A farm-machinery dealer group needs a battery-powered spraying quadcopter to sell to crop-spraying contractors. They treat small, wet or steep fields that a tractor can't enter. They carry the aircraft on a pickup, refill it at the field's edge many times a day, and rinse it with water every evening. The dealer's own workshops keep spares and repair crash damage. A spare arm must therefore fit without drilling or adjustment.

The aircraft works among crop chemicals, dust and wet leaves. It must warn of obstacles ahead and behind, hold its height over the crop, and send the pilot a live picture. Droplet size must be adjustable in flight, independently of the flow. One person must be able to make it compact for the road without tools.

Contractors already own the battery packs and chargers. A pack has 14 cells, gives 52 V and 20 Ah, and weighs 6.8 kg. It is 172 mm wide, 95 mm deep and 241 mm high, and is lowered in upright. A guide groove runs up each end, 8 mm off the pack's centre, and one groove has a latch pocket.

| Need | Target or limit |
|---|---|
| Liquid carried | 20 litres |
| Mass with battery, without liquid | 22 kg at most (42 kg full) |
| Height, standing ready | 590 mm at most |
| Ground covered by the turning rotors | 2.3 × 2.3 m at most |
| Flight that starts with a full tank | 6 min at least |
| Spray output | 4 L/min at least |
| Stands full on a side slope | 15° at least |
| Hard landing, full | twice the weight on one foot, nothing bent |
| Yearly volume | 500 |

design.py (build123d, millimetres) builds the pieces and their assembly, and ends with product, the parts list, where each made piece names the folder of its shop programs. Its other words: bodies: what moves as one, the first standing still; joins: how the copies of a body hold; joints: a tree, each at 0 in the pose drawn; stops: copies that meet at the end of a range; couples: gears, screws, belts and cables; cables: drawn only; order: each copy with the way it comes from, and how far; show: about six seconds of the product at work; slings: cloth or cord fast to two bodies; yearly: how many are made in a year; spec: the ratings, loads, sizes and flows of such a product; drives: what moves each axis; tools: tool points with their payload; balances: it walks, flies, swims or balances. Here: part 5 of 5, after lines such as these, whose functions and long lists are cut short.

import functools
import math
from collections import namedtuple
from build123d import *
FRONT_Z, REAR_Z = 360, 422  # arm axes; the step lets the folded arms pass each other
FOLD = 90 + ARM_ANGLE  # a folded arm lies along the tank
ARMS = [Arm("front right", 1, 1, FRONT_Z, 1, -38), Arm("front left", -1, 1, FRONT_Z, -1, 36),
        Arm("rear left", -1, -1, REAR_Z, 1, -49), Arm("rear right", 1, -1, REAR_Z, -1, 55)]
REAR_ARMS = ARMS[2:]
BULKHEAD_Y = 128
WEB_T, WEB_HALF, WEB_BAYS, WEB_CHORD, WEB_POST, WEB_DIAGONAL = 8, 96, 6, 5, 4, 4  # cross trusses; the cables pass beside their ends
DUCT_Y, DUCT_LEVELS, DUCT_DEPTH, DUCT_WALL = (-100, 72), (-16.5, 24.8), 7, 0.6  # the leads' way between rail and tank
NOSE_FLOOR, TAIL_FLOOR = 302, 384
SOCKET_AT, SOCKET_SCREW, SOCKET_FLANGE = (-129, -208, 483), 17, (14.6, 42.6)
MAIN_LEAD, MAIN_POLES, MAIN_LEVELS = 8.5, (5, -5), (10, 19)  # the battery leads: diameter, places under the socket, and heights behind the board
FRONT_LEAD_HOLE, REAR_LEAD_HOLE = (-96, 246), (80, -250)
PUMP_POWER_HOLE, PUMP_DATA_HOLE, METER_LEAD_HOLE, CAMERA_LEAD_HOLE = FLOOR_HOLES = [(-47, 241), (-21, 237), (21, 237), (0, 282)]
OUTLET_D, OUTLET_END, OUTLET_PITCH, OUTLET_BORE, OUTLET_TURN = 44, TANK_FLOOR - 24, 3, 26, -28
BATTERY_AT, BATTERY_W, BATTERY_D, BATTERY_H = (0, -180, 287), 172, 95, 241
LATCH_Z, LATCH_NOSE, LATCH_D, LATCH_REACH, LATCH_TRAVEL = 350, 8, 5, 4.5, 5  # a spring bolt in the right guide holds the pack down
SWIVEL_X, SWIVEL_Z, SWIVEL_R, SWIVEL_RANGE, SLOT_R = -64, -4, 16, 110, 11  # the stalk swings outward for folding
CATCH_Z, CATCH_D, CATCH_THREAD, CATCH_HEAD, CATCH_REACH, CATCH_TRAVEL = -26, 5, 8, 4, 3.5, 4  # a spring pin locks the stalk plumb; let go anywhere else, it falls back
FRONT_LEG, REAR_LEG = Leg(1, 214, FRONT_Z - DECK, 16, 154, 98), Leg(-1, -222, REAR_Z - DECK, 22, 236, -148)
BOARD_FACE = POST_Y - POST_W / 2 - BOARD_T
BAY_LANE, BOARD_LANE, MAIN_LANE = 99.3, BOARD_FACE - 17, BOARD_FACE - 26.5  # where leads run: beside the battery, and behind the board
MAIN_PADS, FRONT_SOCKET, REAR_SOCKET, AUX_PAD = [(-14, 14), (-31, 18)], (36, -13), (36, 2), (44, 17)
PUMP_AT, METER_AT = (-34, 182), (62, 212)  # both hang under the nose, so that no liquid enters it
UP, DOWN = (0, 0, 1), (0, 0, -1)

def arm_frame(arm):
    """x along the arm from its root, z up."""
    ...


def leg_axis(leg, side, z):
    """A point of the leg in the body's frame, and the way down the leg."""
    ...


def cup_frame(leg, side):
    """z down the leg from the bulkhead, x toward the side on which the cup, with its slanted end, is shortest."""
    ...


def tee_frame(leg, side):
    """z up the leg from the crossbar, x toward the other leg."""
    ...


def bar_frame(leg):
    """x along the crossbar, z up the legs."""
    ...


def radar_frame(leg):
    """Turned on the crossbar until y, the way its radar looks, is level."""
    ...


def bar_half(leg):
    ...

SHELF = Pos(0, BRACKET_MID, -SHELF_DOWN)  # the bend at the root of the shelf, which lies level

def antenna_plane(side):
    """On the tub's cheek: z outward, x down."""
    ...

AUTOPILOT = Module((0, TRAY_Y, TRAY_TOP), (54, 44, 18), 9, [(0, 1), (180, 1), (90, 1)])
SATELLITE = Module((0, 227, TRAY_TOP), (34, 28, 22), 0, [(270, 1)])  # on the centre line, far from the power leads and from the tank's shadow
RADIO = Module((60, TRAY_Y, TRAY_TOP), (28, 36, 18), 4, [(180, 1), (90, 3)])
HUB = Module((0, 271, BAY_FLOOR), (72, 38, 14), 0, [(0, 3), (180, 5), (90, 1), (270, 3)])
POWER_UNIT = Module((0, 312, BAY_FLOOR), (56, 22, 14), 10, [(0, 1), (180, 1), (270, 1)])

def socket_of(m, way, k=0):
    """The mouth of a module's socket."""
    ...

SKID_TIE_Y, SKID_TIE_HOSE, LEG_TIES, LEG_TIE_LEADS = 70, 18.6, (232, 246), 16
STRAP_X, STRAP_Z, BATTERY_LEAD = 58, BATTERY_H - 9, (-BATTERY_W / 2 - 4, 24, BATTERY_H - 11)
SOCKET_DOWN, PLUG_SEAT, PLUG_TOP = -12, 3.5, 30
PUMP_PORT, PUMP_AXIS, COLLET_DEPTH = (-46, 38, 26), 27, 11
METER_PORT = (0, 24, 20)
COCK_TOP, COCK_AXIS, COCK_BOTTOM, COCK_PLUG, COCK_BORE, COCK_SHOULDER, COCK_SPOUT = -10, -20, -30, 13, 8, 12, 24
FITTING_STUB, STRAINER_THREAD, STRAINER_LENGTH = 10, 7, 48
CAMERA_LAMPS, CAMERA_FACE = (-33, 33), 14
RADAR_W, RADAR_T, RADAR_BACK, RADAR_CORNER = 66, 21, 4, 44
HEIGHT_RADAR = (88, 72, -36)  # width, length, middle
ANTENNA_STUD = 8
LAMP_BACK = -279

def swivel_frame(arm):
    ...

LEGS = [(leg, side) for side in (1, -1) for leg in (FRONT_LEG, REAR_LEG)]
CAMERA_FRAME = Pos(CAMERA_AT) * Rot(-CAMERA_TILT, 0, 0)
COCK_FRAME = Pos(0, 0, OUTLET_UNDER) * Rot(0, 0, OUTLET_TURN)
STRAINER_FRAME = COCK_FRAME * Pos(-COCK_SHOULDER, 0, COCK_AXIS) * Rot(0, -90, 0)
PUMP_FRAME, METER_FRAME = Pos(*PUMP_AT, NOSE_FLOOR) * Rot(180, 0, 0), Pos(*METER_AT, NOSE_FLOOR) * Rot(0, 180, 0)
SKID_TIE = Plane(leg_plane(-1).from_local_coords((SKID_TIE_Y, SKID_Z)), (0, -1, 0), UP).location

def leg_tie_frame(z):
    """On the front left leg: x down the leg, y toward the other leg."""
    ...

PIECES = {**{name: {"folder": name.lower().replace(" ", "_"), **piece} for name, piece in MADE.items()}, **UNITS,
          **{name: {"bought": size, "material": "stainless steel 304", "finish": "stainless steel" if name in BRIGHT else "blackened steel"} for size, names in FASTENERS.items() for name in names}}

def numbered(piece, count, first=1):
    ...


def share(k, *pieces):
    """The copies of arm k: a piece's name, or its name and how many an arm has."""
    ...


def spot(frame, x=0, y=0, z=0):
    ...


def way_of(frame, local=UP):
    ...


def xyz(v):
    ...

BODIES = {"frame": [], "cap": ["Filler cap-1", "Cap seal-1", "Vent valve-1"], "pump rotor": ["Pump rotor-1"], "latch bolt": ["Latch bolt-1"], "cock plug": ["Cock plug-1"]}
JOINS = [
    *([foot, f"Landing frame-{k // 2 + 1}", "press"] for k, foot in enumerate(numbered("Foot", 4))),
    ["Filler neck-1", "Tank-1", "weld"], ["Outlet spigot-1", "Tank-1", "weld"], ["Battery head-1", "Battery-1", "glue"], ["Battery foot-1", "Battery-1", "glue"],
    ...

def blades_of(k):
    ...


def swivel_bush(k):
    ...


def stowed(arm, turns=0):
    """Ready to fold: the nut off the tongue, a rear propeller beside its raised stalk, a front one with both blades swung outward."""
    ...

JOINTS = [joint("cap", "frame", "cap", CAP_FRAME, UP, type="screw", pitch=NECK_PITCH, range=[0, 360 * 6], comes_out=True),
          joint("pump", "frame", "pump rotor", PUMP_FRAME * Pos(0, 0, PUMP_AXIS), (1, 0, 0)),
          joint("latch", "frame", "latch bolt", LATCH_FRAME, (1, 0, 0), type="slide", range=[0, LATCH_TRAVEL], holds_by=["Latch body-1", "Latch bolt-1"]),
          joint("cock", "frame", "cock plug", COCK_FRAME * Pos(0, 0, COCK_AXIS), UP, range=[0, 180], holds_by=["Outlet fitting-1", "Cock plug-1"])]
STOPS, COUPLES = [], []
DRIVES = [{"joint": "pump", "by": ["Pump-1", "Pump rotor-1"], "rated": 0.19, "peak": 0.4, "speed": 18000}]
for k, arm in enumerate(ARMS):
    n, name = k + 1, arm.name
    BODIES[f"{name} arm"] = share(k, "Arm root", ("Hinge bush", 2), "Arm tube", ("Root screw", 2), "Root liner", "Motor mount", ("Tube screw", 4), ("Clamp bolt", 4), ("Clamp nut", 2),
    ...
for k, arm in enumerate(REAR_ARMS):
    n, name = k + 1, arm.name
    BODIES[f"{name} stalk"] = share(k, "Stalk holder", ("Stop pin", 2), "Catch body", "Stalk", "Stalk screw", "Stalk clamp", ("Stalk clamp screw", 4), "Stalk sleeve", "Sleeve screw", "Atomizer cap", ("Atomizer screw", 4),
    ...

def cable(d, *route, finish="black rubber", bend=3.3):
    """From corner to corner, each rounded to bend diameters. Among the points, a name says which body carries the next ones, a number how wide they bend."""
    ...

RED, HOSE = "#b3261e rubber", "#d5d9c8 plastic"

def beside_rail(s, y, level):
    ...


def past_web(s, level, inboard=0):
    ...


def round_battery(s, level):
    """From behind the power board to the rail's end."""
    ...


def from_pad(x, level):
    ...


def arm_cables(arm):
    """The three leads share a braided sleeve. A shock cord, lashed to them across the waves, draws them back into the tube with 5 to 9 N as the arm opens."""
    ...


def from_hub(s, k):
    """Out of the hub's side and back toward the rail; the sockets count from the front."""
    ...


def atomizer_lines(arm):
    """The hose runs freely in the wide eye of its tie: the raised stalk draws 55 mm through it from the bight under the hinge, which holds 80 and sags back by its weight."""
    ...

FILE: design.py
def battery_cables():
    (x, y, z), lead = SOCKET_AT, Vector(BATTERY_AT) + BATTERY_LEAD
    turns = ((REAR_Z - 6, (-118, -252, REAR_Z - 14)), (REAR_Z - 3, (-114, -248, REAR_Z + 3)))  # under the grommet, and in the tub's corner
    for k, ((pad, level), finish, (low, corner)) in enumerate(zip(MAIN_PADS, ("black rubber", RED), turns)):
        pin, out, top = y + MAIN_POLES[k], lead.Y - 4 + 8 * k, lead.Z + 44 + 8 * k
        yield cable(7, (lead.X, out, lead.Z), (x, out, lead.Z), (x, out, top), (x, pin, top), (x, pin, z + PLUG_TOP), bend=3.05)
        high = REAR_Z + MAIN_LEVELS[k]
        yield cable(MAIN_LEAD, (x, pin, z + SOCKET_DOWN), (x, pin, low), corner, (-87, MAIN_LANE, high), (pad - 31, MAIN_LANE, high),
                    (pad, MAIN_LANE, REAR_Z + level), (pad, BOARD_FACE, REAR_Z + level), finish=finish, bend=3.05)


def to_radar(leg, s):
    """Along the crossbar to the radar's side."""
    return [spot(frame(leg), s * leg.side * x, y, 24) for frame, x, y in ((bar_frame, bar_half(leg) - 24, 6), (radar_frame, 60, 22), (radar_frame, RADAR_W / 2, 22))]


def through_floor(hole, high, *end):
    """Down through a grommet in the nose's floor to what hangs under it."""
    return [(*hole, high), (*hole, Vector(end[0]).Z), *end]


def avionics_cables():
    for one, other in ((socket_of(HUB, 90), socket_of(POWER_UNIT, 270)), (socket_of(AUTOPILOT, 0), socket_of(RADIO, 180)), (socket_of(AUTOPILOT, 90), socket_of(SATELLITE, 270))):
        yield cable(3, one, other)
    pump_at, pilot, meter = (socket_of(HUB, 270, k) for k in range(3))
    z, top, video, crankcase = pilot.Z, socket_of(AUTOPILOT, 180), socket_of(RADIO, 90, 2), (PUMP_AT[1] + 24, NOSE_FLOOR - 17)
    yield cable(3, pump_at, *through_floor(PUMP_DATA_HOLE, z, (PUMP_DATA_HOLE[0], *crankcase)))
    yield cable(3, meter, *through_floor(METER_LEAD_HOLE, z, (24, METER_AT[1] + 6, NOSE_FLOOR - 14), (METER_AT[0] - 21, METER_AT[1] + 6, NOSE_FLOOR - 14)))
    yield cable(3, pilot, (0, 237, z), (0, 237, 372), (-46, 237, 372), (-46, 237, top.Z), (-46, top.Y, top.Z), top)
    yield cable(3, video, (video.X, 240, video.Z), (video.X, 240, 320), *through_floor(CAMERA_LEAD_HOLE, 320, spot(CAMERA_FRAME, 0, -CAMERA_FACE)))
    feed, supply = socket_of(POWER_UNIT, 0), socket_of(POWER_UNIT, 180)
    yield cable(4, *from_pad(*AUX_PAD), *round_battery(1, AUX_PAD[1]), *past_web(1, 15), *(beside_rail(1, y, 22) for y in (-90, BULKHEAD_Y, 184)), (96, 268, 356), feed + (10, 0, 0), feed)
    yield cable(4, supply, (PUMP_POWER_HOLE[0], supply.Y, z), (PUMP_POWER_HOLE[0], 290, 352), *through_floor(PUMP_POWER_HOLE, 352, (PUMP_POWER_HOLE[0], *crankcase)))
    high = REAR_Z + 25.5
    yield cable(3, *from_hub(-1, 2), *(beside_rail(-1, y, 22) for y in (184, BULKHEAD_Y, -80)), *past_web(-1, 15)[::-1], (-BAY_LANE, -200, high), (-BAY_LANE, BOARD_FACE - 8, high), (-10, BOARD_FACE - 8, high), (-10, LAMP_BACK, high))
    yield cable(3, *from_hub(1, 2), *(beside_rail(1, y, 16) for y in (184, BULKHEAD_Y, DUCT_Y[0] - 2)), *past_web(1, 15, 4.5)[::-1], (BAY_LANE + 1, -200, REAR_Z + 22), (BAY_LANE + 1, REAR_LEAD_HOLE[1], REAR_Z + 22),
                (*REAR_LEAD_HOLE, REAR_Z + 22), (*REAR_LEAD_HOLE, TAIL_FLOOR - 14), leg_axis(REAR_LEG, 1, REAR_LEG.bar_z + 90)[0] + (-15, 0, 0), *to_radar(REAR_LEG, 1))
    shelf = radar_frame(FRONT_LEG) * SHELF
    to_shelf = [spot(shelf, x, HEIGHT_RADAR[2], up) for x, up in ((-96, 30), (-70, -6), (-HEIGHT_RADAR[0] / 2, -6))]
    for k, (shift, ending) in enumerate(((1, to_radar(FRONT_LEG, -1)), (-1, to_shelf))):
        start, (x, y) = socket_of(HUB, 180, 3 + k), FRONT_LEAD_HOLE
        tied = [spot(leg_tie_frame(height), along, LEG_TIE_LEADS, -1.5 * shift) for height, along in ((LEG_TIES[1], -10), (LEG_TIES[0], 10))]
        yield cable(3, start, (-82, start.Y, z), (-84, start.Y - 2, 323), (x, y + 2 * shift, 312), (x, y + 2 * shift, NOSE_FLOOR - 14), *tied, *ending)
    for k, (side, across) in enumerate(((1, [(80, 248, 366)]), (-1, [(-76, 244, 382), (-92, 256, 366)]))):
        start, plane = socket_of(RADIO, 90, k), antenna_plane(side)
        stud, y = plane.origin - plane.z_dir * ANTENNA_STUD, 241 - 3 * side
        yield cable(2, start, (start.X, y, start.Z), (start.X, y, 382), *across, (*across[-1][:2], stud.Z), stud - plane.z_dir * 14, stud)


def feed_hoses():
    """Every end sits in a push-in collet, outside the electronics' bay."""
    (x, y, z), outlet = (spot(PUMP_FRAME, PUMP_PORT[0], s * (PUMP_PORT[1] - COLLET_DEPTH), PUMP_PORT[2]) for s in (1, -1))
    collet, inlet, skid = spot(STRAINER_FRAME, z=STRAINER_LENGTH - COLLET_DEPTH), spot(METER_FRAME, *METER_PORT), spot(SKID_TIE, 0, SKID_TIE_HOSE)
    yield cable(12, collet, (skid.X, skid.Y, collet.Z), (skid.X, skid.Y, z), (x, y - COLLET_DEPTH - 20, z), (x, y, z), finish=HOSE)
    yield cable(8, outlet, (x, inlet.Y + 28, z), inlet + (0, 28, 0), inlet, finish=HOSE)


# ---------------------------------------------------------------- order of assembly
def put(names, way=UP, travel=80, **more):
    return {"put": [names] if isinstance(names, str) else names, "from": xyz(way), "travel": travel, **more}


def start(name):
    return {"put": [name]}


def group(name, steps, way, travel):
    return [{"group": name, "steps": steps}, put(f"@{name}", way, travel)]


def each(names, ways, travel=40):
    return [put(name, way, travel) for name, way in zip(names, ways)]


RIGHT, LEFT, AHEAD, ASTERN = (1, 0, 0), (-1, 0, 0), (0, 1, 0), (0, -1, 0)


def atomizer_steps(k, arm):
    out, side = way_of(arm_frame(arm), RIGHT), way_of(swivel_frame(arm), AHEAD)
    one = lambda piece: share(k, piece)
    splash = [start(*one("Splash cover")), put(one("Drip valve"), out, 40), put(one("Valve nut"), -out, 12)]
    head = [start(*one("Atomizer housing")), put(share(k, "Disc motor", "Disc spindle")), *group(f"{arm.name} splash cover", splash, DOWN, 60),
            put(share(k, ("Disc motor screw", 4)), DOWN), put(one("Disc"), DOWN), put(one("Disc screw"), DOWN), put(one("Atomizer cap")), put(share(k, ("Atomizer screw", 4)), UP, 40)]
    stalk = [start(*one("Stalk holder")), put(share(k, ("Stop pin", 2)), side, 20), put(share(k, "Catch body", "Catch pin"), side, 30), put(share(k + 2, "Lead grommet"), out, 20),
             put(one("Stalk"), DOWN), put(one("Stalk screw"), side, 20), put(one("Stalk clamp"), -side, 30), put(share(k, ("Stalk clamp screw", 4)), -side, 30),
             put(one("Stalk sleeve"), DOWN, 220), put(one("Sleeve screw"), way_of(swivel_frame(arm), LEFT), 20), *group(f"{arm.name} atomizer", head, DOWN, 40)]
    return [*group(f"{arm.name} stalk", stalk, side, 40), put(swivel_bush(k), side, 20), put(one("Swivel spring"), side, 20), put(share(k + 2, "Swivel washer"), side, 20), put(one("Swivel screw"), side, 30),
            {"put": one("Hose tie"), "in_place": "tied"}, put(one("Lead grommet"), DOWN, 20)]


def arm_steps(k, arm):
    out, left = way_of(arm_frame(arm), RIGHT), way_of(arm_frame(arm), AHEAD)
    side = left * arm.hand
    one, some = lambda piece: share(k, piece), lambda piece, n: share(k, (piece, n))
    lower, upper = zip(some("Bearing outer ring", 2), some("Bearing inner ring", 2))
    base = [start(*one("Motor base")), put(list(upper), DOWN), put(share(k, "Bearing sleeve", "Bearing spacer"), DOWN), put(one("Bearing spring"), DOWN), put(list(lower), DOWN), put(one("Motor shaft"), DOWN),
            put(share(k, "Stator", "Phase plug"))]
    return [
        start(*one("Arm root")), *each(some("Hinge bush", 2), (UP, DOWN)), put(one("Arm tube"), out), *each(some("Root screw", 2), (UP, DOWN)), put(one("Root liner"), -out, 30),
        *group(f"{arm.name} nut", [start(*one("Lock nut")), {"put": one("Lock ring"), "in_place": "opened"}], out, 540), put(one("Motor mount"), out, 120), *each(some("Tube screw", 4), (left, -left) * 2),
        put(one("Swivel bracket"), side, 40), put(some("Clamp bolt", 4), -side, 40), put(some("Clamp nut", 2), side, 30),
        put(one("Motor controller")), put(one("Mount lid")), put(some("Lid screw", 4)), put(one("Hood")),
        *group(f"{arm.name} motor base", base, UP, 40), put(some("Base screw", 4)),
        *group(f"{arm.name} bell", [start(*one("Motor bell")), put(one("Magnet ring"), DOWN)], UP, 80), put(one("Shaft washer")), put(one("Shaft screw")),
        *group(f"{arm.name} lamp", [start(*one("Lamp lens")), put(one("Lamp board"), -out, 30)], out, 40), *each(some("Lens screw", 2), (left, -left)),
        *(atomizer_steps(k - 2, arm) if arm in REAR_ARMS else [put(one("Swivel washer"), side, 20), put(one("Blank screw"), side, 20)])]


def propeller_steps(k, arm):
    two, washers = lambda piece: put(share(k, (piece, 2))), share(k, ("Blade washer", 4))
    steps = [start(f"Propeller hub-{k + 1}"), two("Pivot bush"), two("Blade spring"), put(washers[:2]), put(blades_of(k)), put(washers[2:]), put(share(k, "Hub bridge")), two("Blade screw")]
    return [*group(f"{arm.name} propeller", steps, UP, 60), put(share(k, ("Hub screw", 4)))]


def stop_steps(k, arm):
    dowels = share(k, ("Stop dowel", 4))
    return group(f"{arm.name} stop", [start(f"Arm stop-{k + 1}"), put(dowels[::2], (0, 0, arm.hand), 20), put(dowels[1::2], (0, 0, -arm.hand), 20)], UP, 80)


def leg_steps(k, side):
    steps = [start(f"Landing frame-{k + 1}")]
    for n, leg, cup in ((2 * k + 1, FRONT_LEG, "Front leg cup"), (2 * k + 2, REAR_LEG, "Rear leg cup")):
        tee, socket = tee_frame(leg, side), cup_frame(leg, side)
        steps += [{"put": [f"Foot-{n}"], "along": f"Landing frame-{k + 1}"}, put(f"Left tee half-{n}", way_of(tee, AHEAD), 30), put(f"Right tee half-{n}", way_of(tee, ASTERN), 30),
                  put(f"Tee bolt-{n}", way_of(tee, ASTERN), 50), put(f"Tee nut-{n}", way_of(tee, AHEAD), 20),
                  put(f"{cup}-{k + 1}", way_of(tee), 60), put(f"Cup bolt-{n}", way_of(socket, ASTERN), 50), put(f"Cup nut-{n}", way_of(socket, AHEAD), 20)]
    return steps


def gear_steps():
    steps = [*leg_steps(0, 1), put(["Front crossbar-1", "Rear crossbar-1"], LEFT, 50), *group("left landing frame", leg_steps(1, -1), LEFT, 50)]
    for n, leg in enumerate(LEGS, 1):
        steps += [put(f"Crossbar bolt-{n}", way_of(tee_frame(*leg), ASTERN), 50), put(f"Crossbar nut-{n}", way_of(tee_frame(*leg), AHEAD), 20)]
    for k, leg in enumerate((FRONT_LEG, REAR_LEG)):
        look = way_of(radar_frame(leg), AHEAD)
        steps += [put(share(k, "Radar bracket"), look, 90), put(share(k, "Radar saddle"), -look, 30), put(share(k, "Radar", "Radome"), look, 40), put([*share(k, ("Radar screw", 4)), *share(k, "Radar bolt")], -look, 35)]
    return [*steps, put("Height radar-1", DOWN, 40), put(numbered("Shelf screw", 4), UP, 15), {"put": [*numbered("Leg tie", 2), "Skid tie-1"], "in_place": "tied"}]


BOARD_STEPS = [start("Power board-1"), put(numbered("Arm socket", 4), ASTERN, 20), {"put": ["Board potting-1"], "in_place": "poured"}]

# The screws of rails, stops and webs stay loose until the upper plates are on their dowels; then all are tightened
FRAME_STEPS = [
    start("Nose lower plate-1"), put(numbered("Rail", 2)), *each((numbered("Rail dowel", 2, first) for first in (1, 3, 5, 7)), (UP, DOWN) * 2, 20), put("Tail lower plate-1", DOWN), put("Lead grommet-5"), *(step for k, arm in enumerate(ARMS) for step in stop_steps(k, arm)),
    put(numbered("Lower plate screw", 16), DOWN), put(numbered("Nose web", 2)), put(numbered("Nose web screw", 2 * WEB_BAYS), DOWN),
    put("Tail web-1"), put(numbered("Tail web screw", 2), RIGHT, 30), put(numbered("Tail web screw", 2, 3), LEFT, 30),
    *each(numbered("Grip grommet", 4), ((arm.sx, 0, 0) for arm in ARMS), 16), *each(numbered("Cable duct", 2), (LEFT, RIGHT)),
    *each((numbered("Tank buffer", 2), numbered("Tank buffer", 2, 3)), (LEFT, RIGHT), 20), put(["Right lead seal-1", "Left lead seal-1", *numbered("Side seal", 2)]),
    put(numbered("Board post", 2)), put(numbered("Post screw", 2), DOWN), *group("power board", BOARD_STEPS, ASTERN, 80), put(numbered("Board screw", 4), ASTERN),
    put(numbered("Standoff", 2)), put(numbered("Standoff screw", 2), DOWN),
    put(["CAN hub-1", "Power module-1"]), put(numbered("Leg spacer", 4)), put(["Nose upper plate-1", "Tail upper plate-1"]), put(numbered("Upper plate screw", 16)), put(numbered("Post screw", 2, 3)),
    put(numbered("Nose web screw", 2 * WEB_BAYS, 2 * WEB_BAYS + 1)), put("Edge grommet-1", LEFT, 20), put("Lead clamp-1", ASTERN, 30), put("Lead clamp screw-1", DOWN, 20),
    put(numbered("Socket post", 2)), put("Power socket-1"), put(numbered("Socket bolt", 2)),
    *each((numbered("Arm clip", 2), numbered("Clip screw", 4), numbered("Arm clip", 2, 3), numbered("Clip screw", 4, 5)), (RIGHT, RIGHT, LEFT, LEFT), 130)]
NOSE_TUB_STEPS = [
    start("Nose tub-1"), put(numbered("Lead grommet", 4, 6), DOWN), *each(numbered("Antenna", 2), (antenna_plane(s).z_dir for s in (1, -1)), 20),
    *each(numbered("Antenna nut", 2), (-antenna_plane(s).z_dir for s in (1, -1)), 12), put("Camera bracket-1", DOWN), put(numbered("Camera bolt", 2), DOWN), put(numbered("Camera nut", 2)),
    put(["Camera-1", *numbered("Camera lamp", 2)], DOWN), *each(numbered("Camera screw", 2), (RIGHT, LEFT), 14)]
CRADLE_STEPS = [start("Battery cradle-1"), put(numbered("Battery guide", 2)), put(numbered("Guide screw", 2), LEFT, 20), put(["Latch body-1", "Latch bolt-1"], RIGHT, 30),
                put(numbered("Latch screw", 2), RIGHT, 30), put("Battery pad-1", UP, 200)]
OUTLET_STEPS = [start("Outlet cap-1"), put("Fitting seal-1", DOWN), put(["Outlet fitting-1", "Cock plug-1"], DOWN), put("Fitting nut-1"), put("Strainer-1", way_of(STRAINER_FRAME), 20), put("Outlet seal-1")]
TANK_STEPS = [{"put": ["Tank-1", *numbered("Tank insert", 4)]}, put("Filler neck-1"), put("Outlet spigot-1", DOWN), *group("outlet", OUTLET_STEPS, DOWN, 60), put("Filler basket-1")]
ORDER = [
    *FRAME_STEPS,
    *group("nose tub", NOSE_TUB_STEPS, DOWN, 120), put(numbered("Nose tub screw", 4), DOWN), put("Nose gasket-1"),
    put(["Pump-1", "Pump rotor-1"], DOWN), put("Flow meter-1", DOWN), put(numbered("Pump screw", 6), DOWN),
    *group("tail tub", [start("Tail tub-1"), put(["Right tail gasket-1", "Left tail gasket-1"])], DOWN, 120), put(numbered("Tail tub screw", 2), DOWN),
    *group("cradle", CRADLE_STEPS, DOWN, 200), put(numbered("Cradle screw", 4), DOWN, 30),
    *group("landing gear", gear_steps(), DOWN, 160), put(numbered("Leg bolt", 4), UP, 100),
    *(step for k, arm in enumerate(ARMS) for out in [way_of(arm_frame(arm), RIGHT)]
      for step in (*group(f"{arm.name} arm", arm_steps(k, arm), out, 80), put(share(k, "Hinge pin")), put(share(k, "Pin clip"), out, 30))),
    *({"put": numbered("Arm plug", 2, first), "path": [[0, -7, 0], [0, 0, 80]]} for first in (1, 3)),
    put(numbered("Damper", 4)), put("Tray-1"), put(["Flight controller-1", "Satellite receiver-1", "Radio-1"]),
    *group("tank", TANK_STEPS, UP, 460), put(numbered("Tank washer", 4), DOWN, 20), put(numbered("Tank screw", 4), DOWN, 90),
    *group("cap", [start("Filler cap-1"), put("Cap seal-1", DOWN), put("Vent valve-1")], UP, 60),
    {"put": ["Tether-1"], "in_place": "opened"},  # its ring is stretched over the neck before the cap goes on
    put("Tail lamp-1"), put("Nose cover-1", UP, 220), put("Tail cover-1", UP, 120), put(numbered("Cover screw", 12), UP, 100),
    *(step for k, arm in enumerate(ARMS) for step in propeller_steps(k, arm)),
    put(["Battery-1", "Battery foot-1", "Battery head-1", "Battery strap-1"], UP, 280, aside={"Latch bolt-1": [LATCH_TRAVEL, 0, 0]}), put("Socket cap-1"), put("Power plug-1")]


def all_of(arms, name, value):
    return {f"{arm.name} {name}": value for arm in arms}


SHOW = [{"light": True, "move": all_of(ARMS, "rotor", 360), "seconds": 0.8},
        {"move": {**all_of(ARMS, "rotor", 360 * 6), **all_of(REAR_ARMS, "disc", 360 * 9), "pump": 360 * 5}, "seconds": 2.2, "steady": True},
        {"move": {**{name: value for arm in ARMS for name, value in stowed(arm, 6).items()}, **all_of(REAR_ARMS, "catch", CATCH_TRAVEL)}, "seconds": 0.8},
        {"move": all_of(REAR_ARMS, "swivel", SWIVEL_RANGE), "seconds": 0.5},
        {"move": all_of(REAR_ARMS, "fold", FOLD), "seconds": 1},
        {"move": all_of(REAR_ARMS, "swivel", 0), "seconds": 0.5},
        {"move": {**all_of(REAR_ARMS, "catch", 0), **all_of(ARMS[:2], "fold", FOLD)}, "seconds": 1}]


# Supply: the battery, 51.8 V (58.8 V full), 20 Ah, behind its own protection board and switch, through the anti-spark plug, which also cuts the drives,
#   and two 6 AWG silicone leads to the potted power board: 125 A in a full hover, and 280 A for seconds, which lifts 1.7 times the weight.
# 52 V from the power board: a plug and a pair of 12 AWG to each motor controller (31 A in the hover, 70 A for seconds), and 5 A, fused, to the power module.
#   The arms have no fuses, since a blown one would drop the aircraft; each controller limits its own current.
# Each motor controller: three phase sockets for its stator, 12 V to its lamp board, and on the rear arms 52 V, 4.7 A and speed to the disc motor.
# Power module: 52 V, 1.2 A to the pump's driver, and 12 V, 5 A to the CAN hub.
# CAN hub, 12 V and data: flight controller, four motor controllers, pump, flow meter, two obstacle radars, height radar and tail lamp.
# Flight controller: satellite receiver, and the radio with its two antennas; the stop switch on the handset stops all motors through it.
# Radio: 12 V and Ethernet to the camera, whose video never enters the CAN bus.
# Liquid: filler basket, tank, three-way cock, strainer, suction hose, pump, flow meter, a hose to each drip valve, orifice, disc. The meter also tells when the tank is empty.
CABLES = [*battery_cables(), *(c for arm in ARMS for c in arm_cables(arm)), *(c for arm in REAR_ARMS for c in atomizer_lines(arm)), *avionics_cables(), *feed_hoses()]

product = {
    "name": "Crop spraying quadcopter, 20 litres",
    "yearly": 500,
    "pieces": PIECES,
    "bodies": BODIES,
    "joins": JOINS,
    "joints": JOINTS,
    "stops": STOPS,
    "couples": COUPLES,
    "slings": [["Tether-1", "frame", "cap"]],
    "drives": DRIVES,
    "tools": [{"on": "Tank-1", "at": [0, 0, 340], "payload_kg": 20}],
    "balances": True,
    "cables": CABLES,
    "order": ORDER,
    "show": SHOW,
    "spec": {"size": [None, None, 590], "grams": 22000, "volts": 52,  # the flying mass of 42 kg less 20 litres
             "flows": [{"of": "water", "bar": 0.05, "in": [0, 0, OUTLET_END + 60], "out": xyz(out), "open": {"cock": turn}, "shut": {"cock": 90}, "bore": 6}
                       for turn, out in ((0, spot(STRAINER_FRAME, z=STRAINER_LENGTH - 2)), (180, spot(COCK_FRAME, COCK_SPOUT - 2, 0, COCK_AXIS)))]},
}
